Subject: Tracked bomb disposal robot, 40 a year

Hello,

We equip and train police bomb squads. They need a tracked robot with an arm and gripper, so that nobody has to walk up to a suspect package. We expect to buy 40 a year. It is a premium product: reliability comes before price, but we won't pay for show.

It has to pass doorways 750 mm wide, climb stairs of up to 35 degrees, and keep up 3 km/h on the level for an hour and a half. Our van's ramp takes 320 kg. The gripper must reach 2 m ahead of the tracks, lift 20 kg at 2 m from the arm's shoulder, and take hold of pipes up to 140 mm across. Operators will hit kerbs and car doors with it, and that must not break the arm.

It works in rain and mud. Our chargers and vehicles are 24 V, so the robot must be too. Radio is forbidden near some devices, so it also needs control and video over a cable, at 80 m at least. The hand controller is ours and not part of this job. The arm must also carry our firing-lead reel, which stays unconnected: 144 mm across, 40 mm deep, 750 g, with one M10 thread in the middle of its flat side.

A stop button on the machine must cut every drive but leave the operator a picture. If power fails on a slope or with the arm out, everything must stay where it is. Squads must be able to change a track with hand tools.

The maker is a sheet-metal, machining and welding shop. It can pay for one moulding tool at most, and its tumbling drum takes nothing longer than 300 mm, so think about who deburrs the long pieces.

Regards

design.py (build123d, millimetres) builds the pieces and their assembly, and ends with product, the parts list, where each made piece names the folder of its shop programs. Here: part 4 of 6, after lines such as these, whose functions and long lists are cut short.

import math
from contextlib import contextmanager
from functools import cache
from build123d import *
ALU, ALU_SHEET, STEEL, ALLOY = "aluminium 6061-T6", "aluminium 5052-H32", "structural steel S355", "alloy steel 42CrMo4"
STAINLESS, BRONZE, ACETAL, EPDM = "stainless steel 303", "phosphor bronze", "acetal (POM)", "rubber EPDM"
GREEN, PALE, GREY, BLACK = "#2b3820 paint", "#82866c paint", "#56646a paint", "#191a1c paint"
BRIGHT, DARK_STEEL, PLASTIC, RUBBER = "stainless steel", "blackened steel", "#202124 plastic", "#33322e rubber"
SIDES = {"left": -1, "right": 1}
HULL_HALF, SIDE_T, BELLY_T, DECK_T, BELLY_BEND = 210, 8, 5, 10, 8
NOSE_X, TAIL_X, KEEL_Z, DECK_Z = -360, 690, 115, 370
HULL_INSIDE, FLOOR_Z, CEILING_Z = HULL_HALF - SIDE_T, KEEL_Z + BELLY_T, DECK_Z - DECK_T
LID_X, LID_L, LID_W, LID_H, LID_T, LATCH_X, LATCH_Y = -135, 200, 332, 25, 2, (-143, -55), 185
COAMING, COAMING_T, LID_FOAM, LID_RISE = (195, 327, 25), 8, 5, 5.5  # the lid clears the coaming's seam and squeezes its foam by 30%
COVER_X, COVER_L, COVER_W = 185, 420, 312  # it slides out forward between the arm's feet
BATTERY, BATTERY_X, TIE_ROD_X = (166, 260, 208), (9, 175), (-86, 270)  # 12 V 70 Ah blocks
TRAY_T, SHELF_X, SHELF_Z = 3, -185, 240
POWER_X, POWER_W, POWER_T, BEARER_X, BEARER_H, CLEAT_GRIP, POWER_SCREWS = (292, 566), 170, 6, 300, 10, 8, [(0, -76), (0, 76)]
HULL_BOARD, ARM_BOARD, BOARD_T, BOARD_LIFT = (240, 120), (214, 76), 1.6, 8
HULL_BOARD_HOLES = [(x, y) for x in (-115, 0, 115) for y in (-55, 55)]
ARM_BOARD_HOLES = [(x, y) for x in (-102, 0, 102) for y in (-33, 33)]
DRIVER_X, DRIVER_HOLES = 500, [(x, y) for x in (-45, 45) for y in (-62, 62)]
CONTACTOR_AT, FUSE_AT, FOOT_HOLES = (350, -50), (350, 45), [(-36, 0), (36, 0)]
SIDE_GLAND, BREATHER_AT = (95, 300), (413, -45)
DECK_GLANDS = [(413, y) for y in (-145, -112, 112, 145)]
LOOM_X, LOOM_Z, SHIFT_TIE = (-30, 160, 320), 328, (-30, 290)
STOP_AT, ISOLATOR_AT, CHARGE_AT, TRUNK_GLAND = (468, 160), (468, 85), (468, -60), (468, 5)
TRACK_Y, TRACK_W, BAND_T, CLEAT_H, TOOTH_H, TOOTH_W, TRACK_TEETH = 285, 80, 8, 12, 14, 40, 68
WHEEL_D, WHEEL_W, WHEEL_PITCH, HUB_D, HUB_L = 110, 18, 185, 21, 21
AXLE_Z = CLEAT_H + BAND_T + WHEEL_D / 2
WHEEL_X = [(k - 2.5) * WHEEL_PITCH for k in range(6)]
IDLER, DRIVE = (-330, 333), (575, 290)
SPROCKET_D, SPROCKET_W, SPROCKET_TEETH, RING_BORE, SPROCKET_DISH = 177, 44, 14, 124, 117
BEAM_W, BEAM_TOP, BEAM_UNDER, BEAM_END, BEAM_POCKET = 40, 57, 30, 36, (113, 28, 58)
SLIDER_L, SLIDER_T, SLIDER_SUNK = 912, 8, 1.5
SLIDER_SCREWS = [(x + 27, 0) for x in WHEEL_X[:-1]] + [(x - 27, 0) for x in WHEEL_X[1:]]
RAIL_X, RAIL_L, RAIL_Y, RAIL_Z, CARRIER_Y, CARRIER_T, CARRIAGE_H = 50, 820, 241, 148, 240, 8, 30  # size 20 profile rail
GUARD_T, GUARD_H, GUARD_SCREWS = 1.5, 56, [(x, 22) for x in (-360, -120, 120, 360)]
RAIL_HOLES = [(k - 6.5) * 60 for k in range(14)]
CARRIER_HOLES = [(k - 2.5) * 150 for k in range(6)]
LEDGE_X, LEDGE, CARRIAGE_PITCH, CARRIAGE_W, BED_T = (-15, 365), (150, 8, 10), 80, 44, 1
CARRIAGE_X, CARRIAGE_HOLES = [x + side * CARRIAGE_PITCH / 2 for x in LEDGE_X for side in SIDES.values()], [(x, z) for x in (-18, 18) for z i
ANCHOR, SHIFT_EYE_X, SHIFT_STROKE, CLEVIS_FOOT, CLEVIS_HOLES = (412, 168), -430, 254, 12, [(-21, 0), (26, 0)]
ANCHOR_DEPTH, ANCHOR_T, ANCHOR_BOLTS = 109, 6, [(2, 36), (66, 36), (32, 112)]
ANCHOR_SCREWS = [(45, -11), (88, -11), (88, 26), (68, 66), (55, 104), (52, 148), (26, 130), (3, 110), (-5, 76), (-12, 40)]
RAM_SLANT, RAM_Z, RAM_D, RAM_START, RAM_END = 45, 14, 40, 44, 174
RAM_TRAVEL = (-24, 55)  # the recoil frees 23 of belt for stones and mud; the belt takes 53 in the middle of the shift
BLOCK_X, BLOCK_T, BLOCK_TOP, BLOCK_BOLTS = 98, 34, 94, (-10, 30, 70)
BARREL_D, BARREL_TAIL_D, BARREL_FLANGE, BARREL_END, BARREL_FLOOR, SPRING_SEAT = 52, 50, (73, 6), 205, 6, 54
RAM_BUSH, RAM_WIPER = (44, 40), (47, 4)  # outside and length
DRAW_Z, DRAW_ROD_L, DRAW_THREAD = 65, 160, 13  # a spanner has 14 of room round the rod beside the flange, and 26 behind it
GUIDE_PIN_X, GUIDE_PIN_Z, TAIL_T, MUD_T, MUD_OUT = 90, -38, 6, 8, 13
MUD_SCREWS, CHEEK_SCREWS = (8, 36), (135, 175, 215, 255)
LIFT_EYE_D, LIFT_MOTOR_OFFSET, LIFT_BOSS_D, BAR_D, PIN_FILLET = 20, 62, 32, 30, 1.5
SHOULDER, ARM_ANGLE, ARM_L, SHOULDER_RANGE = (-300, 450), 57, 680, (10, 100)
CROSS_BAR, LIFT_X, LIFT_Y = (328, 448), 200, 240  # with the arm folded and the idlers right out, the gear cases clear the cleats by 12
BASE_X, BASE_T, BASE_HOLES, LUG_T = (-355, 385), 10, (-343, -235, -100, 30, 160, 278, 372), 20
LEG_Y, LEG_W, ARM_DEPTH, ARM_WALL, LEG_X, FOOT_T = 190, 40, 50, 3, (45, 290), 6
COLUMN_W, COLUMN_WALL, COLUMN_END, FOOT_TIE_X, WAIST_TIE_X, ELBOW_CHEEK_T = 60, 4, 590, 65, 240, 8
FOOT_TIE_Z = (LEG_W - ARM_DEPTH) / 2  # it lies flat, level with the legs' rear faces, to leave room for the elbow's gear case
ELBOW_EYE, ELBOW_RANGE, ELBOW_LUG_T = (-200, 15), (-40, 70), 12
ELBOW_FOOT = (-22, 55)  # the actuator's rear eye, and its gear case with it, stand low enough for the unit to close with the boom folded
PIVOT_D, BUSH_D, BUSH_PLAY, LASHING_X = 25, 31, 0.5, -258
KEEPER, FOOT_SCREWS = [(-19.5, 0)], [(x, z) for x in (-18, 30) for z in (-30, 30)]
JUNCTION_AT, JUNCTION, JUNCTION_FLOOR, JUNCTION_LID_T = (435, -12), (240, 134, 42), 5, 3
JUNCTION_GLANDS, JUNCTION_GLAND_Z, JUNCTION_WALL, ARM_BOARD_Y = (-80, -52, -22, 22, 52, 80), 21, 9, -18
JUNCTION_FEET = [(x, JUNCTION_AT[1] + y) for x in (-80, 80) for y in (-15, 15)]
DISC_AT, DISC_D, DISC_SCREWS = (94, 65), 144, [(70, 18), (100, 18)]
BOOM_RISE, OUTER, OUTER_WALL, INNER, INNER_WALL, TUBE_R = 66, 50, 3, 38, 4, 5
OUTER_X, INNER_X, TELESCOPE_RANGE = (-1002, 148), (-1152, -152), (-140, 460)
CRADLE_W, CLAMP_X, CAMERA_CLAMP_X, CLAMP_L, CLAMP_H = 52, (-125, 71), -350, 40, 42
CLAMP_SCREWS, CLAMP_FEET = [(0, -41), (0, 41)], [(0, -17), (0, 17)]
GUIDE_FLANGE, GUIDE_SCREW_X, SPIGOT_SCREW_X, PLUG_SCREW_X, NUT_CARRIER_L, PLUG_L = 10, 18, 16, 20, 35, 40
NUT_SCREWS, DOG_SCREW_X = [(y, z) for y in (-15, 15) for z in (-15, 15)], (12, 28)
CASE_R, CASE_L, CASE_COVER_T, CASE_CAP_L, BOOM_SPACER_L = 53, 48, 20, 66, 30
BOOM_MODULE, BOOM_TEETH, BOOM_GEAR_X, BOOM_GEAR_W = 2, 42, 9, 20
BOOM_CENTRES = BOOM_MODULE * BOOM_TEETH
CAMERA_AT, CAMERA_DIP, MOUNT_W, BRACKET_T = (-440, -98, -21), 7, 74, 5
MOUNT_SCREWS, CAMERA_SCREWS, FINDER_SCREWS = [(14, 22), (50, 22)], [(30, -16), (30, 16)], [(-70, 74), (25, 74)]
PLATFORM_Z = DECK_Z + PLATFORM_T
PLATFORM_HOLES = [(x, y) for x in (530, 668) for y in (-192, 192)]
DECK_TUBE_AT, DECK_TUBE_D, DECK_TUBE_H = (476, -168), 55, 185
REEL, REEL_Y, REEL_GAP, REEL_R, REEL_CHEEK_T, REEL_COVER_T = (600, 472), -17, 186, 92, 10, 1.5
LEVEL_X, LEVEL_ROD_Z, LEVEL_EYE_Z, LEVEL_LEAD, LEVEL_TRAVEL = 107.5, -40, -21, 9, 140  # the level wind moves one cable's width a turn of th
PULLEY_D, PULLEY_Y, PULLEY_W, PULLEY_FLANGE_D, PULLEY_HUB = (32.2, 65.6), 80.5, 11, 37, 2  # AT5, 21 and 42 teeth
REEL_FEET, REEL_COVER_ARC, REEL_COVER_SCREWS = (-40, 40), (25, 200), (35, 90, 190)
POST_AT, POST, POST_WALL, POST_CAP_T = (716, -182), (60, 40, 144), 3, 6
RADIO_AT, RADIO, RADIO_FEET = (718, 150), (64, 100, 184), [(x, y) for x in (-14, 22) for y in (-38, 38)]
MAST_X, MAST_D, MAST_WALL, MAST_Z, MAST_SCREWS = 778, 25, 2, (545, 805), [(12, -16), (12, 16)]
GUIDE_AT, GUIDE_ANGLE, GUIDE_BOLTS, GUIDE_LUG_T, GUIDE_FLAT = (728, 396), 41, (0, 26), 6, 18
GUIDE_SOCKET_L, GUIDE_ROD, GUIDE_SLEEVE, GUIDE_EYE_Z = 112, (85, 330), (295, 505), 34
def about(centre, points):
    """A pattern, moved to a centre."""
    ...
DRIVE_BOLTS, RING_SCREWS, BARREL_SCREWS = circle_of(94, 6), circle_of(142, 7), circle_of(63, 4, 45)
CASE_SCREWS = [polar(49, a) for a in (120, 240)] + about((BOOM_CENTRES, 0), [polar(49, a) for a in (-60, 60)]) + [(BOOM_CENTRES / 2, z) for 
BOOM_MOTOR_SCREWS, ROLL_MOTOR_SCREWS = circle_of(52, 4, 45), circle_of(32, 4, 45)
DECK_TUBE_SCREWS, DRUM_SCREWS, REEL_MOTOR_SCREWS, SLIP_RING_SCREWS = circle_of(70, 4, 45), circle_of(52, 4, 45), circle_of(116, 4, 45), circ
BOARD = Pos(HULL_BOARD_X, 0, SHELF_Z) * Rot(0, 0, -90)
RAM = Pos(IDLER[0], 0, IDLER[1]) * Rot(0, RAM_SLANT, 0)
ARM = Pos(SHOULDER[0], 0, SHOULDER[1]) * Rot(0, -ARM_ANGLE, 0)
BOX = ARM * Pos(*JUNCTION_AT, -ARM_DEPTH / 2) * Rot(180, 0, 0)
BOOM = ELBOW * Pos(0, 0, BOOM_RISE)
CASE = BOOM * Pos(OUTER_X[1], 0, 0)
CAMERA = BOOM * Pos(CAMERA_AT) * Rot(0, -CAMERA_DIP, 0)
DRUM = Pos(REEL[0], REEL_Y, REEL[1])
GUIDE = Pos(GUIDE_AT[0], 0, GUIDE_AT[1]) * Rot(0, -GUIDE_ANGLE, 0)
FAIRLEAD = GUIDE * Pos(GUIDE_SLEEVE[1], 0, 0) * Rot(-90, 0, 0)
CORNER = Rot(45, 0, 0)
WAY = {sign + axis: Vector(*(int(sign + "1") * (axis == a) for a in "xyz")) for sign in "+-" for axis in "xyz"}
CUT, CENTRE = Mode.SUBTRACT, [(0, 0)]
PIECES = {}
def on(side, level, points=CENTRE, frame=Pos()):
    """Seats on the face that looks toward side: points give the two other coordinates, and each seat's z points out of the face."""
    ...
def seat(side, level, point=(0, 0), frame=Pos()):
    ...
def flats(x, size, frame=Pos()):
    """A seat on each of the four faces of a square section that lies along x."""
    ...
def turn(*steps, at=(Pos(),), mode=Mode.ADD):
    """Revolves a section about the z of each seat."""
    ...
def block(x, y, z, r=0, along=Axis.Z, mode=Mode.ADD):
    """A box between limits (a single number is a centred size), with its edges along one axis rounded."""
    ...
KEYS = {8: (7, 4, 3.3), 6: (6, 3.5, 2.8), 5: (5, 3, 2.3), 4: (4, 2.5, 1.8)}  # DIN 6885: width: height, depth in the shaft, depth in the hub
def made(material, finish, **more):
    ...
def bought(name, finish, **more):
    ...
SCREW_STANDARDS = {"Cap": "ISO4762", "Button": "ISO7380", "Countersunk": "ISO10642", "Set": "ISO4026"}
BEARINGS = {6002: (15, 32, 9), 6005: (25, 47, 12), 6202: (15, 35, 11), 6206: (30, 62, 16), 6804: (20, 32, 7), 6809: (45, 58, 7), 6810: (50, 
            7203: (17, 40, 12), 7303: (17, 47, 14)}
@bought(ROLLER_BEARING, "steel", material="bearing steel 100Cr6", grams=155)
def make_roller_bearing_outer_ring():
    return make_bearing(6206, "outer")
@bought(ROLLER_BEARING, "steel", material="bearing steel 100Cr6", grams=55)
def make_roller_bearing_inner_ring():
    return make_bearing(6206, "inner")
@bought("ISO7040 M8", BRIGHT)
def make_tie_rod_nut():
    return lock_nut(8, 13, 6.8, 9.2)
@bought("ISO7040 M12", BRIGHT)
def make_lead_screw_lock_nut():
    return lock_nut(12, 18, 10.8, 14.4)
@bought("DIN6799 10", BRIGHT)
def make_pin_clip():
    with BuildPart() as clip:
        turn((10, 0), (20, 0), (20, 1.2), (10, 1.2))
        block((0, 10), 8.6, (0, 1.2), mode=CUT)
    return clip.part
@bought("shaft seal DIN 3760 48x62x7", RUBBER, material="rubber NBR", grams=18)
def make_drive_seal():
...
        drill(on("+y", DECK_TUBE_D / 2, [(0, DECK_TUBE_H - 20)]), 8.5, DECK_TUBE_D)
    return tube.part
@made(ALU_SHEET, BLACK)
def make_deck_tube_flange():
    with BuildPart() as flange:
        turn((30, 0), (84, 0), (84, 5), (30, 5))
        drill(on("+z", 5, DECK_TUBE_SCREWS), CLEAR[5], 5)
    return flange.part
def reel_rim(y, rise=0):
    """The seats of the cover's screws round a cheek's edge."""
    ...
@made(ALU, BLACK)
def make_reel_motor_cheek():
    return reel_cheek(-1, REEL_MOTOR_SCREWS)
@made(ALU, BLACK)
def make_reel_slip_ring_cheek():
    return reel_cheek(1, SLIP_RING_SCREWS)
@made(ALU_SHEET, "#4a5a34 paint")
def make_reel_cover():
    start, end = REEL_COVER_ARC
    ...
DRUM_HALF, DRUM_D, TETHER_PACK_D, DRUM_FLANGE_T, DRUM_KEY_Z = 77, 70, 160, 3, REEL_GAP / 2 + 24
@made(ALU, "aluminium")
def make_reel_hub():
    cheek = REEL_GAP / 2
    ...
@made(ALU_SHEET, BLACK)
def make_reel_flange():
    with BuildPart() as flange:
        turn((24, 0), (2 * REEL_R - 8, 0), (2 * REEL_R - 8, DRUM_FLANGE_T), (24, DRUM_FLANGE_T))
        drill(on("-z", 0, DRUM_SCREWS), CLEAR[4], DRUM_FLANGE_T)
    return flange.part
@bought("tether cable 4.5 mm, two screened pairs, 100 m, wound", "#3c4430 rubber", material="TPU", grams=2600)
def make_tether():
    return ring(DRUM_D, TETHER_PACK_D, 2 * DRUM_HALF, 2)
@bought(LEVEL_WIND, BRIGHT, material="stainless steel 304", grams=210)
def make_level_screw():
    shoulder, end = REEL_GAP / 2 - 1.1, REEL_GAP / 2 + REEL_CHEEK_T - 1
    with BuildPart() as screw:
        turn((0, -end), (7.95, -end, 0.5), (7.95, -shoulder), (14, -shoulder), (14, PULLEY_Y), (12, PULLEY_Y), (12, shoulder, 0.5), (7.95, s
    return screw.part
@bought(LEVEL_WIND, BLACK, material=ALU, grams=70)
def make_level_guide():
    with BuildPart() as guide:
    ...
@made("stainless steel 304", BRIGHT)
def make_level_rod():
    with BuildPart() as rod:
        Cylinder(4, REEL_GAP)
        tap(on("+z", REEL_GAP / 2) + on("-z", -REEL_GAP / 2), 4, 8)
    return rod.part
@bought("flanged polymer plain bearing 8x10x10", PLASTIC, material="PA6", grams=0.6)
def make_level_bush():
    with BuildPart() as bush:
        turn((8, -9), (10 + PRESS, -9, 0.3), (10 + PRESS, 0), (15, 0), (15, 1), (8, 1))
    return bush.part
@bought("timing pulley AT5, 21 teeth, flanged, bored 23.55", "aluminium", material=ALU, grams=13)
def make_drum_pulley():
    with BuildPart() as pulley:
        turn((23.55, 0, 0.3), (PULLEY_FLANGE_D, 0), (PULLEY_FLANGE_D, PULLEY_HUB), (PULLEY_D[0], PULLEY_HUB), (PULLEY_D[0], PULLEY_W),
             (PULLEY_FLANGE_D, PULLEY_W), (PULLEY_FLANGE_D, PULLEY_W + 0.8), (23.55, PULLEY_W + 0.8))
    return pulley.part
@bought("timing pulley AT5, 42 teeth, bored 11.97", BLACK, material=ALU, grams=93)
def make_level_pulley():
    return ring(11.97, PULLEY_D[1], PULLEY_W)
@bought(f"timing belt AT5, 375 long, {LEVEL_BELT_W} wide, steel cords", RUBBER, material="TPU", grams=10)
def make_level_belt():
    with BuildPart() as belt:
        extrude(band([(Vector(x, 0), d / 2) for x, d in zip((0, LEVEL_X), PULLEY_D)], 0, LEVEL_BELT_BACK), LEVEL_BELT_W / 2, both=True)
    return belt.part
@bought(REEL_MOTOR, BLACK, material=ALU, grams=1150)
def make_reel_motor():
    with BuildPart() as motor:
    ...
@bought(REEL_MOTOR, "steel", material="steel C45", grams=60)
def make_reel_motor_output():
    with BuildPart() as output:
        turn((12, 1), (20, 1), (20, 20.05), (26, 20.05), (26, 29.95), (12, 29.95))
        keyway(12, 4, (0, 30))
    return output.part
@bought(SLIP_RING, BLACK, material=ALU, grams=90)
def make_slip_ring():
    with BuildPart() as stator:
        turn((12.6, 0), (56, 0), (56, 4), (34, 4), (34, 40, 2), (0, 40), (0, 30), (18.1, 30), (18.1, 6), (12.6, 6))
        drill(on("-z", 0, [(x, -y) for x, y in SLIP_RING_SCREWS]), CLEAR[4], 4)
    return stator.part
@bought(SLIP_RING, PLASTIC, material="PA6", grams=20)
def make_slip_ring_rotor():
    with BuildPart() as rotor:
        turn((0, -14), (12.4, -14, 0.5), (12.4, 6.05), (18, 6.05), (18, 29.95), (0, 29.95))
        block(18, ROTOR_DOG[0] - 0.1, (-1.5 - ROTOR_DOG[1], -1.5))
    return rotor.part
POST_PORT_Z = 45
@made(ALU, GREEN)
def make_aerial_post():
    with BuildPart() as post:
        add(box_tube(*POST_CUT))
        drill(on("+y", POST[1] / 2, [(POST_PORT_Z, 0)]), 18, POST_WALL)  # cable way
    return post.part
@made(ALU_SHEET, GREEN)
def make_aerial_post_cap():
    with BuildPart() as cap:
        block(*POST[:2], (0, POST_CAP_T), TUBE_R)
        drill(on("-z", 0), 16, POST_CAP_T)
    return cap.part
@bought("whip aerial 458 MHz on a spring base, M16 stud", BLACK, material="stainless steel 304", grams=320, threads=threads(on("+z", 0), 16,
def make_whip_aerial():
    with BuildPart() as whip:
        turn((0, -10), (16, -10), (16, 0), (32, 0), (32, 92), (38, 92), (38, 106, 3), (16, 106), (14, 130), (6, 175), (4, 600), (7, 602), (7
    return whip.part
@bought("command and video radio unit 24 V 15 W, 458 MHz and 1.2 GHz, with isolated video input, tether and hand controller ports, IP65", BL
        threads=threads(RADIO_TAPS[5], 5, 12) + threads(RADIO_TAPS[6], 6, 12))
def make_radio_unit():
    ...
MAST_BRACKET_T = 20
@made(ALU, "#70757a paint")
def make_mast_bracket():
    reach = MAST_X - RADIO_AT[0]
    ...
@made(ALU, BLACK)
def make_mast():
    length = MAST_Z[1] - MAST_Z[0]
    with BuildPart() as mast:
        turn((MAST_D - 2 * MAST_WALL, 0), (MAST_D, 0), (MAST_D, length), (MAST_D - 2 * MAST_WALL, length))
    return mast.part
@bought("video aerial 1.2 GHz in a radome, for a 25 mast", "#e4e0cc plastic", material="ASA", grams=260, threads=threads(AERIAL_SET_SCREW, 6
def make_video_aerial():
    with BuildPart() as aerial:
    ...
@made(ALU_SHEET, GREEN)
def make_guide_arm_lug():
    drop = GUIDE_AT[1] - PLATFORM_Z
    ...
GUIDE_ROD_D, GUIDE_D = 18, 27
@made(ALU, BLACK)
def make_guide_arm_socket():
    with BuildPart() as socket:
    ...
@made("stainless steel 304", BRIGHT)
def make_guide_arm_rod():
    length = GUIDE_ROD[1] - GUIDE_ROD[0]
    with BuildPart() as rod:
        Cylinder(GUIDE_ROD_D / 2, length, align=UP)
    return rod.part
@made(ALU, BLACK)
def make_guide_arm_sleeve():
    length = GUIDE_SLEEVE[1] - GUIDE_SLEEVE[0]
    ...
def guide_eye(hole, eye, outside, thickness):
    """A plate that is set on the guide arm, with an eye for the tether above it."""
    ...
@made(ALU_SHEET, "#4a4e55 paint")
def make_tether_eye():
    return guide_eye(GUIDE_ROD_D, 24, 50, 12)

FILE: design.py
@made(ACETAL, PLASTIC)
def make_eye_liner():
    with BuildPart() as liner:
        turn((14, -12), (24.1, -12, 0.5), (24.1, 0), (30, 0), (30, 3, 1), (14, 3))
        fillet(liner.edges().filter_by(GeomType.CIRCLE).group_by(SortBy.RADIUS)[0], 3.5)
    return liner.part


@made(ALU_SHEET, BLACK)
def make_fairlead_holder():
    return guide_eye(GUIDE_D, 24, 50, 12)


@made(ACETAL, PLASTIC)
def make_fairlead():
    with BuildPart() as trumpet:
        turn((12, -18, 1.5), (23.9, -18, 0.6), (23.9, -13.4), (22.9, -13.4), (22.9, -12.1), (23.9, -12.1), (23.9, 0), (36, 0), (42, 12), (80, 30), (80, 36, 1.5), (70, 36), (30, 16), (12, 2))
    return trumpet.part


@bought("circlip DIN 471 24x1.2", BRIGHT, material="spring steel", grams=2, flexible=True)
def make_fairlead_circlip():
    with BuildPart() as clip:
        turn((22.9, 0), (28.9, 0), (28.9, 1.2), (22.9, 1.2))
        block((0, 20), 4, 4, mode=CUT)
    return clip.part


# ---------------------------------------------------------------- Assembly: each copy's place, body and step

PLACES, BODIES, JOINS, JOINTS, COUPLES, LOOPS, DRIVES, STOPS, FOLLOWERS, BENDS = {}, {"hull": []}, [], [], [], [], [], [], [], []
BENCHES, LINKS, HOLDS, PLUGGED = [[]], ["hull"], {}, {}
FLIP, Y = Rot(180, 0, 0), WAY["+y"]


def numbers(vector):
    return [round(v, 5) + 0 for v in vector]


def toward(frame, side):
    """A direction of a frame, in the product."""
    return (frame * Pos(WAY[side])).position - frame.position


def step(names, way, travel, **more):
    moves = more if "path" in more or "in_place" in more else {"from": numbers(way), "travel": travel, **more}
    BENCHES[-1].append({"put": names, **(moves if BENCHES[-1] else {})})


def copy_of(piece, place, body=None):
    PLACES.setdefault(piece, []).append(place)
    name = f"{piece}-{len(PLACES[piece])}"
    BODIES.setdefault(body or LINKS[-1], []).append(name)
    return name


def put(piece, place, side="+z", travel=60, body=None, **more):
    """Puts one copy in, coming from that side of its own frame."""
    name = copy_of(piece, place, body)
    step([name], toward(place, side), travel, **more)
    return name


def put_all(piece, places, side="+z", travel=60, body=None):
    """Puts copies that don't touch each other, one step for each direction."""
    names, ways = [copy_of(piece, place, body) for place in places], [tuple(numbers(toward(place, side))) for place in places]
    for way in dict.fromkeys(ways):
        step([name for name, own in zip(names, ways) if own == way], way, travel)
    return names


def put_unit(parts, side="+z", travel=60, **more):
    """Puts the (piece, place, body) parts of one bought unit in together."""
    names = [copy_of(*part) for part in parts]
    step(names, toward(parts[0][1], side), travel, **more)
    return names


@contextmanager
def bench(name, way=WAY["+z"], travel=100, **more):
    """Builds a group aside, and then puts it in."""
    BENCHES.append([])
    yield
    steps = BENCHES.pop()
    BENCHES[-1].append({"group": name, "steps": steps})
    step([f"@{name}"], way, travel, **more)


@contextmanager
def link(body):
    LINKS.append(body)
    yield
    LINKS.pop()


def join(how, first, *others):
    JOINS.extend([first, other, how] for other in others)
    return first


def joint(name, kind, frame, axis, travel=None, base=None, **more):
    """A joint that moves the body of the same name."""
    JOINTS.append({"name": name, "type": kind, "on": base or LINKS[-1], "moves": name, "at": numbers(frame.position), "axis": numbers(axis), **({"range": travel} if travel else {}), **more})
    return name


def drive(name, by, rated, peak, speed, brake=True):
    DRIVES.append({"joint": name, "by": by, "rated": rated, "peak": peak, "speed": speed, "brake": brake})

def screws(kind, d, length, seats, body=None, **way_in):
    piece = f"{kind} screw M{d}x{length}"
    PIECES[piece] = {"bought": f"{SCREW_STANDARDS[kind]} M{d}x{length}", "finish": BRIGHT}
    if way_in:
        return put_unit([(piece, place, body) for place in seats], **{"travel": length + 2, **way_in})
    return put_all(piece, seats, "+z", length + 2, body)


def sealed_screws(kind, d, length, seats, **way_in):
    """Screws through a wall that keeps water out, each on a sealing washer."""
    washer = {4: "Small", 5: "Middle", 10: "Large"}[d] + " sealing washer"
    put_unit([(washer, place, None) for place in seats], **way_in)
    screws(kind, d, length, [place * Pos(0, 0, SEALING_T) for place in seats], **way_in)


def through_deck(x, side=0):
    """The way out of the hull, from its floor or from one of its sides."""
    wall = [[0, -side * 28, 0], [0, 0, 60], [0, -side * 70, 0]]
    return [*(wall if side else [[0, 0, 70]]), [COVER_X - x, 0, 0], [0, 0, 220]]


def bearing(number, place, turning, side="+z", travel=60):
    """Returns the outer and the inner ring."""
    rings = [(f"Bearing {number} outer ring", place, None), (f"Bearing {number} inner ring", place, turning)]
    for piece, _, _ in rings:
        PIECES[piece] = {"bought": f"BEARING {number}", "finish": "steel"}
        if number > 7000:
            PIECES[piece] |= {"bought": f"angular contact ball bearing {number} B, 40 degrees", "material": "bearing steel 100Cr6"}
    return put_unit(rings, side, travel)


def key(shaft, d, z, width, length, body=None):
    piece = f"Key {width}x{length}"
    PIECES[piece] = {"bought": f"parallel key DIN 6885 A {width}x{KEYS[width][0]}x{length}", "finish": "steel", "material": "steel C45"}
    return put(piece, shaft * Pos(d / 2 - KEYS[width][1], 0, z), "+x", 8, body)


def end_cap(shaft, place):
    put("End cap", place, travel=20)
    join("glue", shaft, *screws("Button", 10, 20, [place * Pos(0, 0, END_CAP_T)]))  # threadlocker


def clipped_pin(piece, grip, place, clip_turn=0):
    put(piece, place, "-z", grip + 10)
    put("Pin clip", place * Pos(0, 0, grip) * Rot(0, 0, clip_turn), "-x", 18)


def glands(names, seats):
    for name, place, copy in zip(names, seats, put_all("Cable gland", seats, travel=12)):
        HOLDS[name] = {"by": copy, "at": numbers((place * Pos(0, 0, 8.5)).position), "along": numbers(toward(place, "+z"))}


def tie_mount(name, carrier, place, bundle, **way_in):
    """The bundle runs along the seat's x."""
    mount = join("glue", put("Tie mount", place, travel=20, **way_in), carrier)
    HOLDS[name] = {"tie": mount, "at": numbers((place * Pos(0, 0, 5.2 + bundle / 2)).position), "along": numbers(toward(place, "+x"))}


def plug_in(name, socket, mouth, piece="Cord plug", poles=6):
    """Screws a cord's plug onto the mouth of a socket."""
    PLUGGED[name] = {"on": socket, "drawn": put(piece, mouth, travel=12), "by": f"M17 {poles}", "keyed": "coded insert",
                     "at": numbers((mouth * Pos(0, 0, CORD_PLUG_L)).position), "out": numbers(toward(mouth, "+z"))}


def out_of(side):
    return "+y" if side > 0 else "-y"


def upright(y0, y1, point=(0, 0), frame=Pos()):
    """The place of a plate that is drawn in (x, z) and stands between two values of y."""
    return seat("-y", max(y0, y1), point, frame)


def aimed(start, end, y):
    """A frame at one (x, z) whose x points at another."""
    return Pos(start[0], y, start[1]) * Rot(0, -math.degrees(math.atan2(end[1] - start[1], end[0] - start[0])), 0)


def fit_hull():
    """MIG seams throughout; the hull is painted as one."""
    belly = put("Hull belly", Pos())
    join("weld", belly, put("Battery tray", Pos(sum(BATTERY_X) / 2, 0, FLOOR_Z), travel=260), put("Power bearer", Pos(BEARER_X, 0, FLOOR_Z), travel=260),
         put("Power cleat", Pos(POWER_X[1], 0, FLOOR_Z), travel=260), *put_all("Battery stop", on("+z", FLOOR_Z, [(x, 0) for x in TIE_ROD_X]), travel=260))
    sides = [put("Hull side", upright(side * HULL_INSIDE, side * HULL_HALF), "+z" if side < 0 else "-z") for side in SIDES.values()]
    join("weld", belly, *sides)
    for wall, side in zip(sides, SIDES.values()):
        join("weld", wall, *put_all("Carriage ledge", [Pos(x, side * (HULL_HALF + LEDGE[1] / 2), RAIL_Z + CARRIAGE_W / 2 + BED_T) for x in LEDGE_X], out_of(side)))
    join("weld", put("Board shelf", Pos(SHELF_X, 0, SHELF_Z), travel=140), *sides)
    deck = join("weld", put("Deck", Pos(0, 0, DECK_Z)), belly, *sides)
    across = put_all("Long coaming", [Pos(LID_X + side * (COAMING[0] - COAMING_T) / 2, 0, DECK_Z) for side in SIDES.values()])
    join("weld", deck, *across)
    for bar in put_all("Short coaming", [Pos(LID_X, side * (COAMING[1] - COAMING_T) / 2, DECK_Z) for side in SIDES.values()]):
        join("weld", bar, deck, *across)
    for spot in VENT_HOLES:
        put("Vent elbow", seat("+y", -HULL_INSIDE, spot) * Rot(0, 0, 180), path=through_deck(spot[0], -1))
    sealed_screws("Button", 10, 12, on("+y", HULL_HALF, VENT_HOLES))


def fit_wheel(name, centre):
    """A live axle through a beam or carrier, with a disc at each end. Returns the discs and the bearings' outer rings."""
    ends, discs = [seat("+y", 0, frame=centre), seat("-y", 0, frame=centre)], []
    joint(name, "hinge", centre, Y)
    inset = Pos(0, 0, BEAM_W / 2 - BEARINGS[6202][2])
    rings = [bearing(6202, ends[0] * inset, name)]
    axle = put("Wheel axle", ends[1], body=name)
    rings.append(bearing(6202, ends[1] * inset, name))
    join("press", axle, rings[0][1], rings[1][1])
    with link(name):
        for k, end in enumerate(ends):
            with bench(f"{name} disc {k + 1}", toward(end, "+z"), 30):
                discs.append(put("Wheel disc", end * Pos(0, 0, TRACK_W / 2 - WHEEL_W)))
                join("press", discs[-1], put("Wheel hub", end * Pos(0, 0, BEAM_W / 2), travel=30))  # on a knurl
        join("glue", axle, *screws("Button", 8, 20, [end * Pos(0, 0, BEAM_W / 2 + HUB_L) for end in ends]))  # threadlocker
    return discs, [outer for outer, _ in rings]


def sprocket_frame(side):
    """The drive shaft's frame on the hull's side, turned so that the sprocket meshes with the belt."""
    tooth = tooth_places()[0].position - Vector(DRIVE)
    return seat(out_of(side), side * HULL_HALF, DRIVE) * Rot(0, 0, -side * math.degrees(math.atan2(tooth.Y, tooth.X)) - 180 / SPROCKET_TEETH)


def fit_final_drive(name, side):
    face, shaft = seat(out_of(side), side * HULL_HALF, DRIVE), sprocket_frame(side)
    turning = joint(f"{name} sprocket", "hinge", face, Y)
    with bench(f"{name} drive", Y * side, 120):
        housing = put("Drive housing", face)
        first = bearing(6206, face * Pos(0, 0, -7), turning, "-z")
        axle = put("Drive shaft", shaft, "-z", 120, turning)
        put("Drive spacer", face * Pos(0, 0, 9), travel=100, body=turning)
        second = put_unit([("Roller bearing outer ring", face * Pos(0, 0, 23), None), ("Roller bearing inner ring", face * Pos(0, 0, 23), turning)], travel=100)
        join("press", housing, first[0], second[0], put("Drive seal", face * Pos(0, 0, 40), travel=80))
        join("press", axle, first[1], second[1])
        key(shaft, 30, SPROCKET_KEY_Z, 8, 45, turning)
        key(shaft, 25, GEARBOX_KEY_Z, 8, 45, turning)
    motor = put_unit([(f"{name.capitalize()} traction motor", face * Pos(0, 0, -SIDE_T), None), (f"{name.capitalize()} traction output", shaft * Pos(0, 0, -SIDE_T), turning)],
                     path=[[0, -side * 100, 0], [-275, 0, 0], [0, 0, 220]])
    screws("Cap", 8, 30, on("+z", 10, DRIVE_BOLTS, face))
    join("glue", housing, f"Hull side-{1 + (side > 0)}")  # flange sealant
    drive(turning, motor, 100, 135, 600)  # 60 A, and the driver's 80 A; a turn on the spot asks 74, stairs of 38 degrees 80, and 100 on the sliders
    middle = shaft * Pos(0, 0, TRACK_Y - HULL_HALF)
    with link(turning):
        with bench(f"{name} sprocket wheel", Y * side):
            sprocket = put("Sprocket", middle)
            join("glue", sprocket, put("Wear sleeve", middle * FLIP * Pos(0, 0, SPROCKET_W / 2 + 3), travel=20))  # retaining compound, which also seals under the sleeve
            for end in (middle, middle * FLIP):
                put("Sprocket ring", end * Pos(0, 0, SPROCKET_W / 2))
                screws("Countersunk", 5, 25, on("+z", TRACK_W / 2, RING_SCREWS, end))
        cap = middle * Pos(0, 0, HUB_CAP_SEAT)
        with bench(f"{name} hub cap", Y * side, 20):
            put("Hub cap", cap)
            put("Hub cap ring", cap * Pos(0, 0, sum(HUB_CAP_GROOVE[1:]) / 2), "-z", 10)
        put("Large sealing washer", cap * Pos(0, 0, HUB_CAP_T), travel=20)
        join("glue", axle, *screws("Button", 10, 25, [cap * Pos(0, 0, HUB_CAP_T + SEALING_T)]))  # threadlocker
    return sprocket


def fit_track_frame(name, side):
    out, inward, y = out_of(side), out_of(-side), side * TRACK_Y
    top, wheels = AXLE_Z + BEAM_TOP, {}
    frame = joint(f"{name} shift", "slide", Pos(0, side * RAIL_Y, RAIL_Z), WAY["+x"], [0, SHIFT_STROKE])
    with link(frame), bench(f"{name} track frame", Y * side):
        beam = put("Wheel beam", Pos(0, y, AXLE_Z))
        for k, x in enumerate(WHEEL_X):
            wheels[f"{name} wheel {k + 1}"], rings = fit_wheel(f"{name} wheel {k + 1}", Pos(x, y, AXLE_Z))
            join("press", beam, *rings)
        slider = Pos(0, y, AXLE_Z - BEAM_UNDER) * FLIP
        put("Track slider", slider)
        screws("Countersunk", 5, 16, on("+z", SLIDER_T - SLIDER_SUNK, SLIDER_SCREWS, slider))
        carrier = Pos(RAIL_X, side * CARRIER_Y, top) * Rot(0, 0, 90 - 90 * side)
        put("Rail carrier", carrier)
        screws("Countersunk", 8, 25, on("+z", top + CARRIER_T, [(RAIL_X + x, y) for x in CARRIER_HOLES]))
        rail, *carriages = put_unit([("Slide rail", seat(inward, side * RAIL_Y, (RAIL_X, RAIL_Z)), None), *(("Slide carriage", seat(inward, side * RAIL_Y, (x, RAIL_Z)), "hull") for x in CARRIAGE_X)])
        holes = [(RAIL_X + x, RAIL_Z) for x in RAIL_HOLES]
        covered = [hole for hole in holes if min(abs(hole[0] - x) for x in CARRIAGE_X) < 50]
        for some, way_in in (([hole for hole in holes if hole not in covered], {}), (covered, {"aside": {carriage: [-180, 0, 0] for carriage in carriages}})):
            screws("Cap", 5, 16, on(inward, side * (RAIL_Y - 9), some), **way_in)
            join("press", rail, *put_unit([("Rail cap", place, None) for place in on(inward, side * (RAIL_Y - 15), some)], travel=10, **way_in))
        put("Rail guard", carrier)
        screws("Button", 4, 8, on("+y", CARRIER_T + GUARD_T, GUARD_SCREWS, carrier))
        put("Rod clevis", Pos(SHIFT_EYE_X, y, ANCHOR[1]))
        screws("Button", 8, 25, on("+z", top + CLEVIS_FOOT, about((SHIFT_EYE_X, y), CLEVIS_HOLES)))
    for x in CARRIAGE_X:
        join("glue", put("Carriage bed", seat(out, side * HULL_HALF, (x, RAIL_Z)) * Rot(0, 0, 90 + 90 * side), in_place="poured"), f"Hull side-{1 + (side > 0)}")
        sealed_screws("Cap", 5, 16, on(inward, side * HULL_INSIDE, about((x, RAIL_Z), CARRIAGE_HOLES)), path=through_deck(x, side))
    line = Pos(ANCHOR[0], y, ANCHOR[1]) * Rot(0, 0, 180)
    actuator = fit_actuator("Shift", frame, line, 0, SHIFT_LENGTHS, frame, (0, 0, 240))
    put(f"{name.capitalize()} anchor housing", Pos(ANCHOR[0], side * HULL_HALF, ANCHOR[1]), travel=240)
    sealed_screws("Cap", 10, 25, on(inward, side * HULL_INSIDE, about(ANCHOR, ANCHOR_BOLTS)), path=through_deck(ANCHOR[0], side))
    drive(frame, actuator, 4400, 6000, 14)
    cover = side * (HULL_HALF + ANCHOR_DEPTH)
    put("Middle clevis pin", seat(inward, cover - side * 3.2, ANCHOR), "-z", 70)
    put("Anchor plate", upright(cover, cover + side * ANCHOR_T, ANCHOR), "+z" if side < 0 else "-z")
    screws("Button", 5, 16, on(out, cover + side * ANCHOR_T, about(ANCHOR, ANCHOR_SCREWS)))
    with link(frame):
        clipped_pin("Short clevis pin", SHORT_GRIP, seat(inward, y + side * BEAM_W / 2, (SHIFT_EYE_X, ANCHOR[1])))
    return wheels


def fit_tensioner(name, side):
    out, ram = out_of(side), Pos(0, side * TRACK_Y, 0) * RAM
    along = lambda x: seat("+x", x, (0, RAM_Z), ram)
    slide = joint(f"{name} tensioner", "slide", along(BLOCK_X), toward(ram, "-x"), RAM_TRAVEL)
    with bench(f"{name} idler unit", Y * side, 130):
        put("Tensioner block", ram * Pos(BLOCK_X, 0, 0) * Rot(0, 0, 90 + 90 * side))
        with bench(f"{name} barrel", toward(ram, "+x")):
            barrel, wiper = put("Spring barrel", along(BLOCK_X + BLOCK_T / 2)), BLOCK_X - BLOCK_T / 2 + RAM_WIPER[1]
            join("press", barrel, *(put("Ram bush", along(wiper + k * RAM_BUSH[1]), "-z", 90) for k in (1, 0)), put("Ram wiper", along(wiper) * FLIP, travel=10))
        screws("Cap", 5, 16, on("+x", BLOCK_X + BLOCK_T / 2 + BARREL_FLANGE[1], about((0, RAM_Z), BARREL_SCREWS), ram), travel=110)
        with link(slide), bench(f"{name} idler ram", toward(ram, "-x"), 160):
            carrier = put(f"{name.capitalize()} idler carrier", ram)
            put("Tensioner ram", along(RAM_START), travel=25)
            put_unit([("Tensioner spring", along(SPRING_SEAT), None), ("Tensioner spring rod", along(BARREL_END - BARREL_FLOOR), "hull")], travel=120)
            draw = seat("+x", RAM_START - DRAW_THREAD + DRAW_ROD_L, (0, DRAW_Z), ram)
            join("glue", carrier, put("Draw rod", draw, travel=20))  # threadlocker
            discs, rings = fit_wheel(f"{name} idler", ram)
            join("press", carrier, *rings)
        put("Tensioner nut", along(BARREL_END), travel=15)
        for k in (2, 1):
            put("Draw nut", draw * Pos(0, 0, -3 - k * DRAW_NUT_T), travel=20, body=slide)  # parked beyond the ram's travel, and locked against each other
        pin = seat(out, side * TAIL_FACE, (GUIDE_PIN_X, GUIDE_PIN_Z), ram)
        bobbin = put("Guide bobbin", pin)
        screws("Button", 8, 25, [pin * Pos(0, 0, 12)])
        shelf = ram * Pos(0, 0, BLOCK_TOP + MUD_T / 2)
        put("Mud shelf", shelf * Rot(90 + 90 * side, 0, 0), "+z" if side < 0 else "-z")
        screws("Button", 6, 20, on("+z", MUD_T / 2, [(BLOCK_X, -side * y) for y in MUD_SCREWS], shelf))
        put("Mud cheek", upright(side * MUD_OUT, side * (MUD_OUT + 3), frame=shelf), "+z" if side < 0 else "-z")
        screws("Button", 4, 10, on(out, side * (MUD_OUT + 3), [(x, 0) for x in CHEEK_SCREWS], shelf))
    sealed_screws("Cap", 10, 25, on(out_of(-side), side * HULL_INSIDE, BLOCK_HOLES), path=[[0, -side * 90, 0], [100, 0, 0], [0, 0, 160]])
    STOPS.extend({"joint": slide, "at": end, "between": [carrier, bobbin]} for end in RAM_TRAVEL)
    return {f"{name} idler": discs}


def fit_track(name, side):
    wheels = fit_track_frame(name, side) | fit_tensioner(name, side)
    sprocket = fit_final_drive(name, side)
    with bench(f"{name} belt", in_place="wound"):
        cords = put("Track cords", seat("-y", side * TRACK_Y))
        track = join("overmould", put("Track", seat("-y", side * TRACK_Y), in_place="poured"), cords)
    for wheel, discs in wheels.items():
        COUPLES.extend({"follows": wheel, "drive": f"{name} sprocket", "between": [disc, sprocket], "belt": track} for disc in discs)
    BENDS.extend([cords, disc] for disc in wheels[f"{name} wheel {len(WHEEL_X)}"])  # the last wheel carries the belt's rear bend along as the frame shifts
    FOLLOWERS.append({"joint": f"{name} tensioner", "between": [wheels[f"{name} idler"][0], track], "toward": 1})


def fit_hull_electrics():
    for (name, side), wall in zip(SIDES.items(), ("Hull side-1", "Hull side-2")):
        for tie, x, z, bundle in [*((f"tie {k}", x, LOOM_Z, 18) for k, x in enumerate(LOOM_X, 1)), ("shift tie", *SHIFT_TIE, 8)]:
            tie_mount(f"{name} {tie}", wall, seat(out_of(-side), side * HULL_INSIDE, (x, z)), bundle, path=[[0, -side * 90, 0], [COVER_X - x, 0, 0], [0, 0, 100]])
    top = FLOOR_Z + BEARER_H + POWER_T
    with bench("power unit", path=[[-CLEAT_GRIP - 1, 0, 0], [0, 0, 20], [COVER_X - sum(POWER_X) / 2, 0, 0], [0, 0, 240]]):
        put("Power plate", Pos(0, 0, top - POWER_T))
        for piece, spot, holes in (("Traction driver", (DRIVER_X, 0), DRIVER_HOLES), ("Contactor", CONTACTOR_AT, FOOT_HOLES), ("Fuse block", FUSE_AT, FOOT_HOLES)):
            put(piece, Pos(*spot, top))
            screws("Cap", 5, 10, on("+z", top + 4, about(spot, holes)))
    screws("Cap", 6, 14, on("+z", top, about((BEARER_X, 0), POWER_SCREWS)))
    for piece, spot, _ in PANEL_UNITS:
        put(piece, Pos(*spot, DECK_Z))
        put(f"{piece} nut", Pos(*spot, CEILING_Z) * FLIP, path=[[0, 0, -42], [-70, 0, 0], [COVER_X - spot[0], -spot[1], 0], [0, 0, 80]])
    put_all("Board spacer", on("+z", 0, HULL_BOARD_HOLES, BOARD), travel=10)
    put("Hull board", BOARD * Pos(0, 0, BOARD_LIFT), travel=140)
    screws("Button", 3, 6, on("+z", BOARD_LIFT + BOARD_T, HULL_BOARD_HOLES, BOARD))
    for k, (x, facing) in enumerate(((TIE_ROD_X[0] + 10, "+x"), (TIE_ROD_X[1] - 10, "-x")), 1):
        pad = put("Battery pad", seat(facing, x, (0, FLOOR_Z + 9)), path=[[COVER_X - x, 0, 0], [0, 0, 260]])
        join("glue", pad, f"Battery stop-{k}")
    put("Battery", Pos(BATTERY_X[0], 0, FLOOR_Z + TRAY_T), path=[[100, 0, 0], [0, 0, 260]])
    put("Battery", Pos(BATTERY_X[1], 0, FLOOR_Z + TRAY_T), travel=260)
    strap, rods = FLOOR_Z + TRAY_T + BATTERY[2], [(x, 0) for x in TIE_ROD_X]
    put_all("Tie rod", on("+z", FLOOR_Z + 231, rods), travel=260)
    put("Battery strap", Pos(sum(TIE_ROD_X) / 2, 0, strap), path=[[0, 0, 20.5], [COVER_X - sum(TIE_ROD_X) / 2, 0, 0], [0, 0, 40]])
    put_all("Tie rod nut", on("+z", strap + 8, rods))
    tie_mount("strap", "Battery strap-1", seat("+z", strap + 8, (60, 0)), 9.2)
    glands([f"{name} gland" for name in ("left lift", "reel", "radio", "right lift", "trunk")], on("+z", DECK_Z, DECK_GLANDS + [TRUNK_GLAND]))
    put("Breather", Pos(*BREATHER_AT, DECK_Z), travel=14)
    glands([f"{name} shift gland" for name in SIDES], [seat(out_of(side), side * HULL_HALF, SIDE_GLAND) for side in SIDES.values()])


def fit_level_wind(drum, hub):
    """The drum turns a self-reversing screw, whose nut leads the tether to and fro."""
    axis, pulley = seat("+y", 0, (LEVEL_X, 0), DRUM), Pos(0, 0, PULLEY_Y)
    screw = joint("level screw", "hinge", axis, Y)
    guide = joint("level guide", "slide", axis, Y, [REEL_Y - LEVEL_TRAVEL / 2, REEL_Y + LEVEL_TRAVEL / 2])
    small = join("glue", put("Drum pulley", seat("+y", PULLEY_Y, frame=DRUM), body=drum), hub)  # retaining compound
    with bench("level wind", Y, 220):
        unit = put_unit([("Level screw", axis, screw), ("Level guide", DRUM * Pos(LEVEL_X, -REEL_Y, 0), guide)])
        put("Level rod", seat("-y", 0, (LEVEL_X, LEVEL_ROD_Z), DRUM), travel=200)
        large = join("press", put("Level pulley", axis * pulley, body=screw), unit[0])
    belt = put("Level belt", seat("+y", PULLEY_Y + (PULLEY_HUB + PULLEY_W) / 2, frame=DRUM), in_place="wound")
    COUPLES.append({"follows": screw, "drive": drum, "between": [large, small], "belt": belt})
    COUPLES.append({"follows": guide, "drive": screw, "ratio": LEVEL_LEAD / 360, "between": unit[::-1], "unit": True})  # one traverse; the pawl turns back at each end


def fit_reel():
    near, far, cheek = seat("-y", 0, frame=DRUM), seat("+y", 0, frame=DRUM), REEL_GAP / 2
    drum = joint("reel", "hinge", DRUM, Y)
    with link(drum):
        hub = put("Reel hub", near)
        for end in (near, far):
            put("Reel flange", end * Pos(0, 0, DRUM_HALF))
            screws("Button", 4, 10, on("+z", DRUM_HALF + DRUM_FLANGE_T, DRUM_SCREWS, end))
        put("Tether", near * Pos(0, 0, -DRUM_HALF), in_place="wound")
    for piece, end, y, out in zip(("Reel motor cheek", "Reel slip ring cheek"), (near, far), REEL_CHEEK_Y, ("-y", "+y")):
        with bench(piece.lower(), WAY[out]):
            plate = put(piece, Pos(REEL[0], y, REEL[1]))
            outer, inner = bearing(6804, end * Pos(0, 0, cheek), drum, "-z")
            join("press", plate, outer, put("Level bush", end * Pos(LEVEL_X, 0, cheek) * FLIP, travel=15))
        join("press", hub, inner)
        if end is near:
            fit_level_wind(drum, hub)
    face = cheek + REEL_CHEEK_T
    screws("Button", 4, 16, on("+y", face, [(LEVEL_X, LEVEL_ROD_Z)], DRUM) + on("-y", -face, [(LEVEL_X, LEVEL_ROD_Z)], DRUM))
    key(near, 12, DRUM_KEY_Z, 4, 14, drum)
    drive(drum, put_unit([("Reel motor", near * Pos(0, 0, face), None), ("Reel motor output", near * Pos(0, 0, face), drum)]), 1.8, 4, 1500, False)  # 0.97 m/s on the bare core
    screws("Cap", 4, 12, on("+z", face + 4, REEL_MOTOR_SCREWS, near))
    put_unit([("Slip ring", far * Pos(0, 0, face), None), ("Slip ring rotor", far * Pos(0, 0, face), drum)])
    screws("Cap", 4, 12, on("+y", face + 4, SLIP_RING_SCREWS, DRUM))
    put("Reel cover", DRUM, path=[numbers(toward(Rot(0, 90 - sum(REEL_COVER_ARC) / 2, 0), "+z") * 150)])
    screws("Button", 4, 8, [DRUM * place for y in REEL_CHEEK_Y for place in reel_rim(y - REEL_Y, REEL_COVER_T)])


def fit_guide_arm():
    along = lambda x: GUIDE * Pos(x, 0, 0) * Rot(0, 90, 0)
    with bench("guide arm", toward(GUIDE, "+x")):
        join("glue", put("Guide arm socket", along(0)), put("Guide arm rod", along(GUIDE_ROD[0])))
        for x in (118, 146):
            join("press", put("Tether eye", seat("+x", x, frame=GUIDE), travel=230), put("Eye liner", seat("+x", x + 12, (0, GUIDE_EYE_Z), GUIDE), travel=20))
            screws("Set", 5, 10, on("-y", -GUIDE_ROD_D / 2 - 10, [(x + 6, 0)], GUIDE))
        put("Guide arm sleeve", along(GUIDE_SLEEVE[0]))
        screws("Set", 4, 5, on("+z", GUIDE_ROD_D / 2 + 5, [(GUIDE_SLEEVE[0] + 15, 0)], GUIDE))
        put("Fairlead holder", seat("+x", -12, frame=FAIRLEAD))
        screws("Set", 5, 6, on("-y", -GUIDE_D / 2 - 6, [(-6, 0)], FAIRLEAD))
        trumpet = put("Fairlead", seat("+x", 0, (0, GUIDE_EYE_Z), FAIRLEAD))
        join("snap", trumpet, put("Fairlead circlip", seat("-x", -12.15, (0, GUIDE_EYE_Z), FAIRLEAD), travel=10))
    for side in SIDES.values():
        screws("Button", 6, 14, on(out_of(side), side * (GUIDE_FLAT / 2 + GUIDE_LUG_T), [(x, 0) for x in GUIDE_BOLTS], GUIDE))


def fit_platform():
    with bench("platform"):
        platform = put("Rear platform", Pos(0, 0, DECK_Z))
        post = put("Aerial post", Pos(*POST_AT, PLATFORM_Z) * Rot(0, -90, 0), "+x")
        join("weld", platform, post, *put_all("Guide arm lug", [upright(side * GUIDE_FLAT / 2, side * (GUIDE_FLAT / 2 + GUIDE_LUG_T), GUIDE_AT) for side in SIDES.values()], "+y"))
        join("weld", post, put("Aerial post cap", Pos(*POST_AT, PLATFORM_Z + POST[2])))
        join("press", post, put("Grommet", seat("+y", POST_AT[1] + POST[1] / 2, (POST_AT[0], PLATFORM_Z + POST_PORT_Z)), travel=10))
        with bench("reel"):
            fit_reel()
        put("Radio unit", Pos(*RADIO_AT, PLATFORM_Z))
        screws("Countersunk", 5, 16, on("-z", DECK_Z, REEL_FOOT_HOLES + about(RADIO_AT, RADIO_FEET)))
        with bench("deck tube"):
            join("weld", put("Deck tube flange", Pos(*DECK_TUBE_AT, PLATFORM_Z)), put("Deck tube", Pos(*DECK_TUBE_AT, PLATFORM_Z + 5)))
        screws("Button", 5, 10, on("+z", PLATFORM_Z + 5, about(DECK_TUBE_AT, DECK_TUBE_SCREWS)))
        radio_top = Pos(*RADIO_AT, PLATFORM_Z + RADIO[2])
        put("Mast bracket", radio_top)
        screws("Cap", 6, 30, on("+z", MAST_BRACKET_T, MAST_SCREWS, radio_top))
        foot = Pos(MAST_X, RADIO_AT[1], MAST_Z[0])
        join("press", put("Mast", foot), put("Mast bung", foot * FLIP, travel=12))
        screws("Set", 6, 8, on("+x", MAST_X - RADIO_AT[0] + MAST_D / 2 + 8, [(0, MAST_BRACKET_T / 2)], radio_top))
        put("Video aerial", Pos(MAST_X, RADIO_AT[1], MAST_Z[1]))
        screws("Set", 6, 8, on("+x", MAST_X + MAST_D / 2 + 8, [(RADIO_AT[1], MAST_Z[1] - 10)]))
        put("Whip aerial", Pos(*POST_AT, PLATFORM_Z + POST[2] + POST_CAP_T))
        fit_guide_arm()
    screws("Button", 8, 16, on("+z", PLATFORM_Z, PLATFORM_HOLES))


def fit_arm_base():
    """A mandrel through both shoulder lugs holds them in line while the rails' screws are tightened."""
    for name, side in SIDES.items():
        y = side * LEG_Y
        with bench(f"{name} base rail"):
            rail = put("Base rail", Pos(0, y, DECK_Z))
            lug = put("Shoulder lug", upright(y - LUG_T / 2, y + LUG_T / 2, SHOULDER), "+y")
            join("weld", rail, lug, put("Cross bar lug", upright(y - LUG_T / 2, y + LUG_T / 2, CROSS_BAR), "+y"),
                 put("Lashing eye", upright(side * HULL_HALF, side * (HULL_HALF + 8), (LASHING_X, DECK_Z + 22)), "+y"))
            join("press", lug, *put_all("Shoulder bush", on("+y", y + LUG_T / 2, [SHOULDER]) + on("-y", y - LUG_T / 2, [SHOULDER])))
        screws("Cap", 8, 20, on("+z", BASE_TOP, [(x, y) for x in BASE_HOLES]))
        put("Grease nipple", seat("-x", SHOULDER[0] + LUG_NIPPLE[0], (y, SHOULDER[1] + LUG_NIPPLE[1])), travel=10)
    put("Cross bar", seat("-y", 0, CROSS_BAR), travel=600)
    screws("Set", 8, 10, on("+z", CROSS_BAR[1] + BAR_D / 2 + 10, [(CROSS_BAR[0], side * LEG_Y) for side in SIDES.values()]))

def fit_lower_arm():
    arm = joint("shoulder", "hinge", ARM, -Y, SHOULDER_TRAVEL)  # folded back, the controller keeps the boom's tail off the reel
    with link(arm):
        with bench("lower arm", toward(ARM, "+x"), 150):
            tie = put("Waist tie", ARM * Pos(WAIST_TIE_X, -WAIST_TIE_CUT[3] / 2, 0) * Rot(0, 0, 90))
            column = join("weld", put("Arm column", ARM * Pos(WAIST_TIE_X + LEG_W / 2, 0, 0)), tie)
            inner_plates = []
            for half in (ARM, ARM * FLIP):
                leg = join("weld", put("Arm leg", half * Pos(LEG_X[0], -LEG_Y, 0), "-y"), tie)
                join("weld", put("Arm brace", half * Pos(LEG_X[1], -LEG_Y, 0) * Rot(0, 0, 45)), leg, column)
                join("weld", leg, put("Lift boss", seat("+y", -BAR_SHOULDER, (LIFT_X, 0), half), "-z", 80))
                side = -1 if half is ARM else 1
                plates = [put("Foot plate", upright(side * (LEG_Y + way * LEG_W / 2), side * (LEG_Y + way * (LEG_W / 2 + FOOT_T)), frame=ARM), "-x", 130) for way in (-1, 1)]
                join("weld", leg, *plates)
                inner_plates.append(plates[0])
                join("weld", column, put("Elbow cheek", upright(side * COLUMN_W / 2, side * (COLUMN_W / 2 + ELBOW_CHEEK_T), (ARM_L, 0), ARM), "+x", 130))
            flat_tie = ARM * Pos(FOOT_TIE_X, -FOOT_TIE_CUT[3] / 2, FOOT_TIE_Z) * Rot(0, 0, 90) * Rot(90, 0, 0)  # with its vent downward
            foot_tie = join("weld", put("Foot tie", flat_tie, "+y", 80), *inner_plates)
            join("weld", foot_tie, *put_all("Elbow lug", [upright(side * ELBOW_FORK, side * (ELBOW_FORK + ELBOW_LUG_T), ELBOW_FOOT, ARM) for side in SIDES.values()], "-x"))
            with bench("junction box", toward(BOX, "+z")):
                put("Junction box", BOX)
                far = -JUNCTION[1] / 2
                put("Lead reel bracket", seat("-y", far, frame=BOX))
                screws("Button", 4, 12, on("-y", far - 6, DISC_SCREWS, BOX))
                put("Lead reel", seat("-y", far - 6, DISC_AT, BOX))
                screws("Button", 10, 20, on("+y", far, [DISC_AT], BOX))
                ports = on("+y", -far, [(x, JUNCTION_GLAND_Z) for x in JUNCTION_GLANDS], BOX)
                glands(["box gland 1", "box gland 2"], ports[:2])
                plug_in("box J3", put("Head cord socket", ports[2], travel=12), ports[2] * Pos(0, 0, BARREL_L), "Head cord plug", 12)
                for k, port in enumerate(ports[3:], 4):
                    plug_in(f"box J{k}", put("Cord socket", port, travel=12), port * Pos(0, 0, BARREL_L))
            sealed_screws("Button", 4, 10, on("+z", JUNCTION_FLOOR, JUNCTION_FEET, BOX))
            tie_mount("brace tie", "Arm brace-1", seat("+z", ARM_DEPTH / 2, (400, -80), ARM), 7)
            tie_mount("cheek tie", "Elbow cheek-2", seat("+y", COLUMN_W / 2 + ELBOW_CHEEK_T, (575, 0), ARM) * Rot(0, 0, 90), 7)
            floor = BOX * Pos(0, ARM_BOARD_Y, JUNCTION_FLOOR)
            put_all("Board spacer", on("+z", 0, ARM_BOARD_HOLES, floor))
            put("Arm board", floor * Pos(0, 0, BOARD_LIFT))
            screws("Button", 3, 6, on("+z", BOARD_LIFT + BOARD_T, ARM_BOARD_HOLES, floor))
        for side in SIDES.values():
            inside, outside = (side * (LEG_Y + way * (LEG_W / 2 + FOOT_T)) for way in (-1, 1))
            pin = put("Shoulder pin", seat(out_of(side), inside, frame=ARM), "-z")
            screws("Button", 5, 10, on(out_of(-side), inside - side * 4, KEEPER, ARM))
            end_cap(pin, seat(out_of(side), outside, SHOULDER))
            screws("Button", 6, 6, on(out_of(side), outside, FOOT_SCREWS, ARM))
    eye = side_point(ARM, LIFT_X, 0)
    for name, side in SIDES.items():
        line = aimed(CROSS_BAR, eye, side * LIFT_Y)
        actuator = fit_actuator("Shoulder", f"{name} lift", line, side * 90, SHOULDER_LENGTHS, arm, Y * side * 45)
        end_cap("Cross bar-1", seat(out_of(side), side * BAR_END, CROSS_BAR))
        with link(arm):
            head = seat(out_of(-side), side * BAR_END, (LIFT_X, 0), ARM)
            end_cap(put("Long clevis pin", head, "-z", LONG_GRIP + 10), head * Pos(0, 0, LONG_GRIP))
        if side < 0:
            drive(arm, actuator, 1020, 1530, 4.5)  # on the shortest lever, 51 with the arm folded flat; both actuators together, though one is named


def fit_actuator(kind, name, line, roll, lengths, moved, way_out):
    """An actuator that swings on its rear eye and pushes a link at its rod's eye."""
    drawn, least, most = lengths
    eye = line * Pos(drawn, 0, 0)
    case = joint(f"{name} swing", "hinge", line, Y, [-20, 20])  # no stop of its own: the link swings it by 13 degrees at most
    rod = joint(f"{name} stroke", "slide", line, toward(line, "+x"), [round(least - drawn, 2), round(most - drawn, 2)], case)
    LOOPS.append({"between": [rod, moved], "at": numbers(eye.position), "axis": numbers(Y)})
    return put_unit([(f"{kind} actuator", line * Rot(roll, 0, 0), case), (f"{kind} rod", eye, rod)], path=[numbers(way_out)])


def fit_clamp_cap(x):
    place = BOOM * Pos(x, 0, 0)
    cap = put("Clamp cap", place)
    near, far = on("+z", CLAMP_EAR, CLAMP_SCREWS, place)
    put("Clamp lever", near, travel=40)
    screws("Cap", 6, 30, [far])
    return cap


def fit_telescope():
    along = lambda x, y=0: seat("+x", x, (y, 0), CASE)
    slide = joint("telescope", "slide", BOOM, WAY["-x"], TELESCOPE_RANGE)
    screw, pinion = joint("lead screw", "hinge", CASE, WAY["+x"]), joint("telescope motor", "hinge", along(0, BOOM_CENTRES), WAY["+x"])
    tubes = BOOM * CORNER
    with link(slide):
        carrier = put("Nut carrier", tubes * Pos(INNER_X[1], 0, 0))
        flange = tubes * Pos(INNER_X[1] + NUT_CARRIER_L, 0, 0)
        unit = put_unit([("Lead screw", along(0), screw), ("Lead nut", flange, None)], travel=560)
        screws("Cap", 4, 20, on("+x", 8, NUT_SCREWS, flange))
        collar = put("Stop collar", along(SCREW_TIP - 8), "-z", body=screw)
        screws("Button", 8, 20, on("-x", SCREW_TIP - 8, frame=CASE), screw)
        put("Inner boom", tubes * Pos(INNER_X[0], 0, 0), "-x", 540)
        screws("Set", 4, 8, [place for x in DOG_SCREW_X for place in flats(INNER_X[1] - x, INNER, tubes)])  # threaded in the tube, their tips stand in the carrier
    outer = put("Outer boom", tubes * Pos(OUTER_X[0], 0, 0), "-x", 1320)
    guide = put("Boom guide", tubes * Pos(OUTER_X[0], 0, 0), "-x", 200)
    screws("Button", 3, 5, flats(OUTER_X[0] + GUIDE_SCREW_X, OUTER, tubes))
    motor_shaft = along(0, BOOM_CENTRES) * Rot(0, 0, 180 / BOOM_TEETH)
    bearing(6002, along(-30), screw, travel=130)
    with bench("boom gear case", WAY["+x"], 130):
        put("Boom gear case", CASE)
        motor = put_unit([("Telescope motor", along(0, BOOM_CENTRES), None), ("Telescope motor shaft", motor_shaft, pinion)], "-z")
        screws("Countersunk", 5, 16, on("+x", CASE_FLOOR, about((BOOM_CENTRES, 0), BOOM_MOTOR_SCREWS), CASE))
    screws("Button", 6, 10, flats(-SPIGOT_SCREW_X, OUTER, CASE * CORNER))
    put("Boom gear spacer", along(BOOM_GEAR_X - BOOM_SPACER_L), travel=120, body=screw)
    gears, gear_end = [], BOOM_GEAR_X + BOOM_GEAR_W
    for shaft, body in ((along(0), screw), (motor_shaft, pinion)):
        key(shaft, 15, BOOM_GEAR_X + BOOM_GEAR_W / 2, 5, 16, body)
        gears.append(put("Boom gear", shaft * Pos(0, 0, BOOM_GEAR_X), travel=90, body=body))
    put("Pinion washer", along(gear_end, BOOM_CENTRES), body=pinion)
    screws("Button", 5, 12, [along(gear_end + 2, BOOM_CENTRES)], pinion)
    put("Boom gear spacer", along(gear_end), body=screw)
    cover, back = put("Boom gear cover", CASE * Pos(CASE_L, 0, 0), "+x"), CASE_L + CASE_COVER_T
    screws("Cap", 4, 30, on("+x", back, CASE_SCREWS, CASE))
    rear = bearing(6002, along(gear_end + BOOM_SPACER_L), screw)
    put("Lead screw lock nut", along(back), body=screw)
    put("Bearing retainer", along(back))
    screws("Cap", 4, 12, on("+x", back + RETAINER_SPIGOT + RETAINER_T, RETAINER_SCREWS, CASE))
    put("Boom end cap", along(back))
    screws("Button", 4, 12, on("+z", CAP_D / 2, [(back + CAP_SCREW_X, 0)], CASE) + on("-z", -CAP_D / 2, [(back + CAP_SCREW_X, 0)], CASE))
    join("press", cover, rear[0])
    COUPLES.append({"follows": screw, "drive": slide, "ratio": 90, "between": unit, "unit": True})
    COUPLES.append({"follows": pinion, "drive": screw, "ratio": -1, "between": gears[::-1]})
    STOPS.append({"joint": slide, "at": TELESCOPE_RANGE[0], "between": ["Tilt housing-1", guide]})
    STOPS.append({"joint": slide, "at": TELESCOPE_RANGE[1], "between": [carrier, collar]})
    drive(slide, motor, 1000, 2000, 29, False)
    plug_in("telescope", motor[0], along(0, BOOM_CENTRES) * BOOM_SOCKET)
    tie_mount("telescope tie", motor[0], along(0, BOOM_CENTRES) * BOOM_TIE, 7)
    return outer


def fit_boom_camera():
    clamp = BOOM * Pos(CAMERA_CLAMP_X, 0, 0)
    with bench("boom camera", WAY["-z"]):
        put("Camera mount", CAMERA)
        put("Boom lamp", seat("-x", 0, frame=CAMERA))
        plug_in("camera", put("Boom camera", CAMERA), CAMERA * CAMERA_SOCKET)
        screws("Cap", 6, 40, on("-z", MOUNT_Z[0] + 44, CAMERA_SCREWS, CAMERA))
        put("Camera visor", CAMERA, "-x")
        screws("Button", 4, 10, on("-y", -CAMERA_HALF - 3, VISOR_SCREWS, CAMERA) + on("+y", CAMERA_HALF + 3, VISOR_SCREWS, CAMERA))
        put("Range finder", CAMERA, "-y")
        screws("Cap", 4, 35, on("-y", -CAMERA_HALF - 28, FINDER_SCREWS, CAMERA))
        put("Camera bracket", clamp, "+y")
        screws("Button", 6, 14, on("+y", MOUNT_W / 2 + BRACKET_T, MOUNT_SCREWS, CAMERA))
        saddle = put("Clamp saddle", clamp * FLIP, "-z")
        screws("Button", 8, 16, on("-z", -CLAMP_H - BRACKET_T, CLAMP_FEET, clamp))
    return saddle, fit_clamp_cap(CAMERA_CLAMP_X)
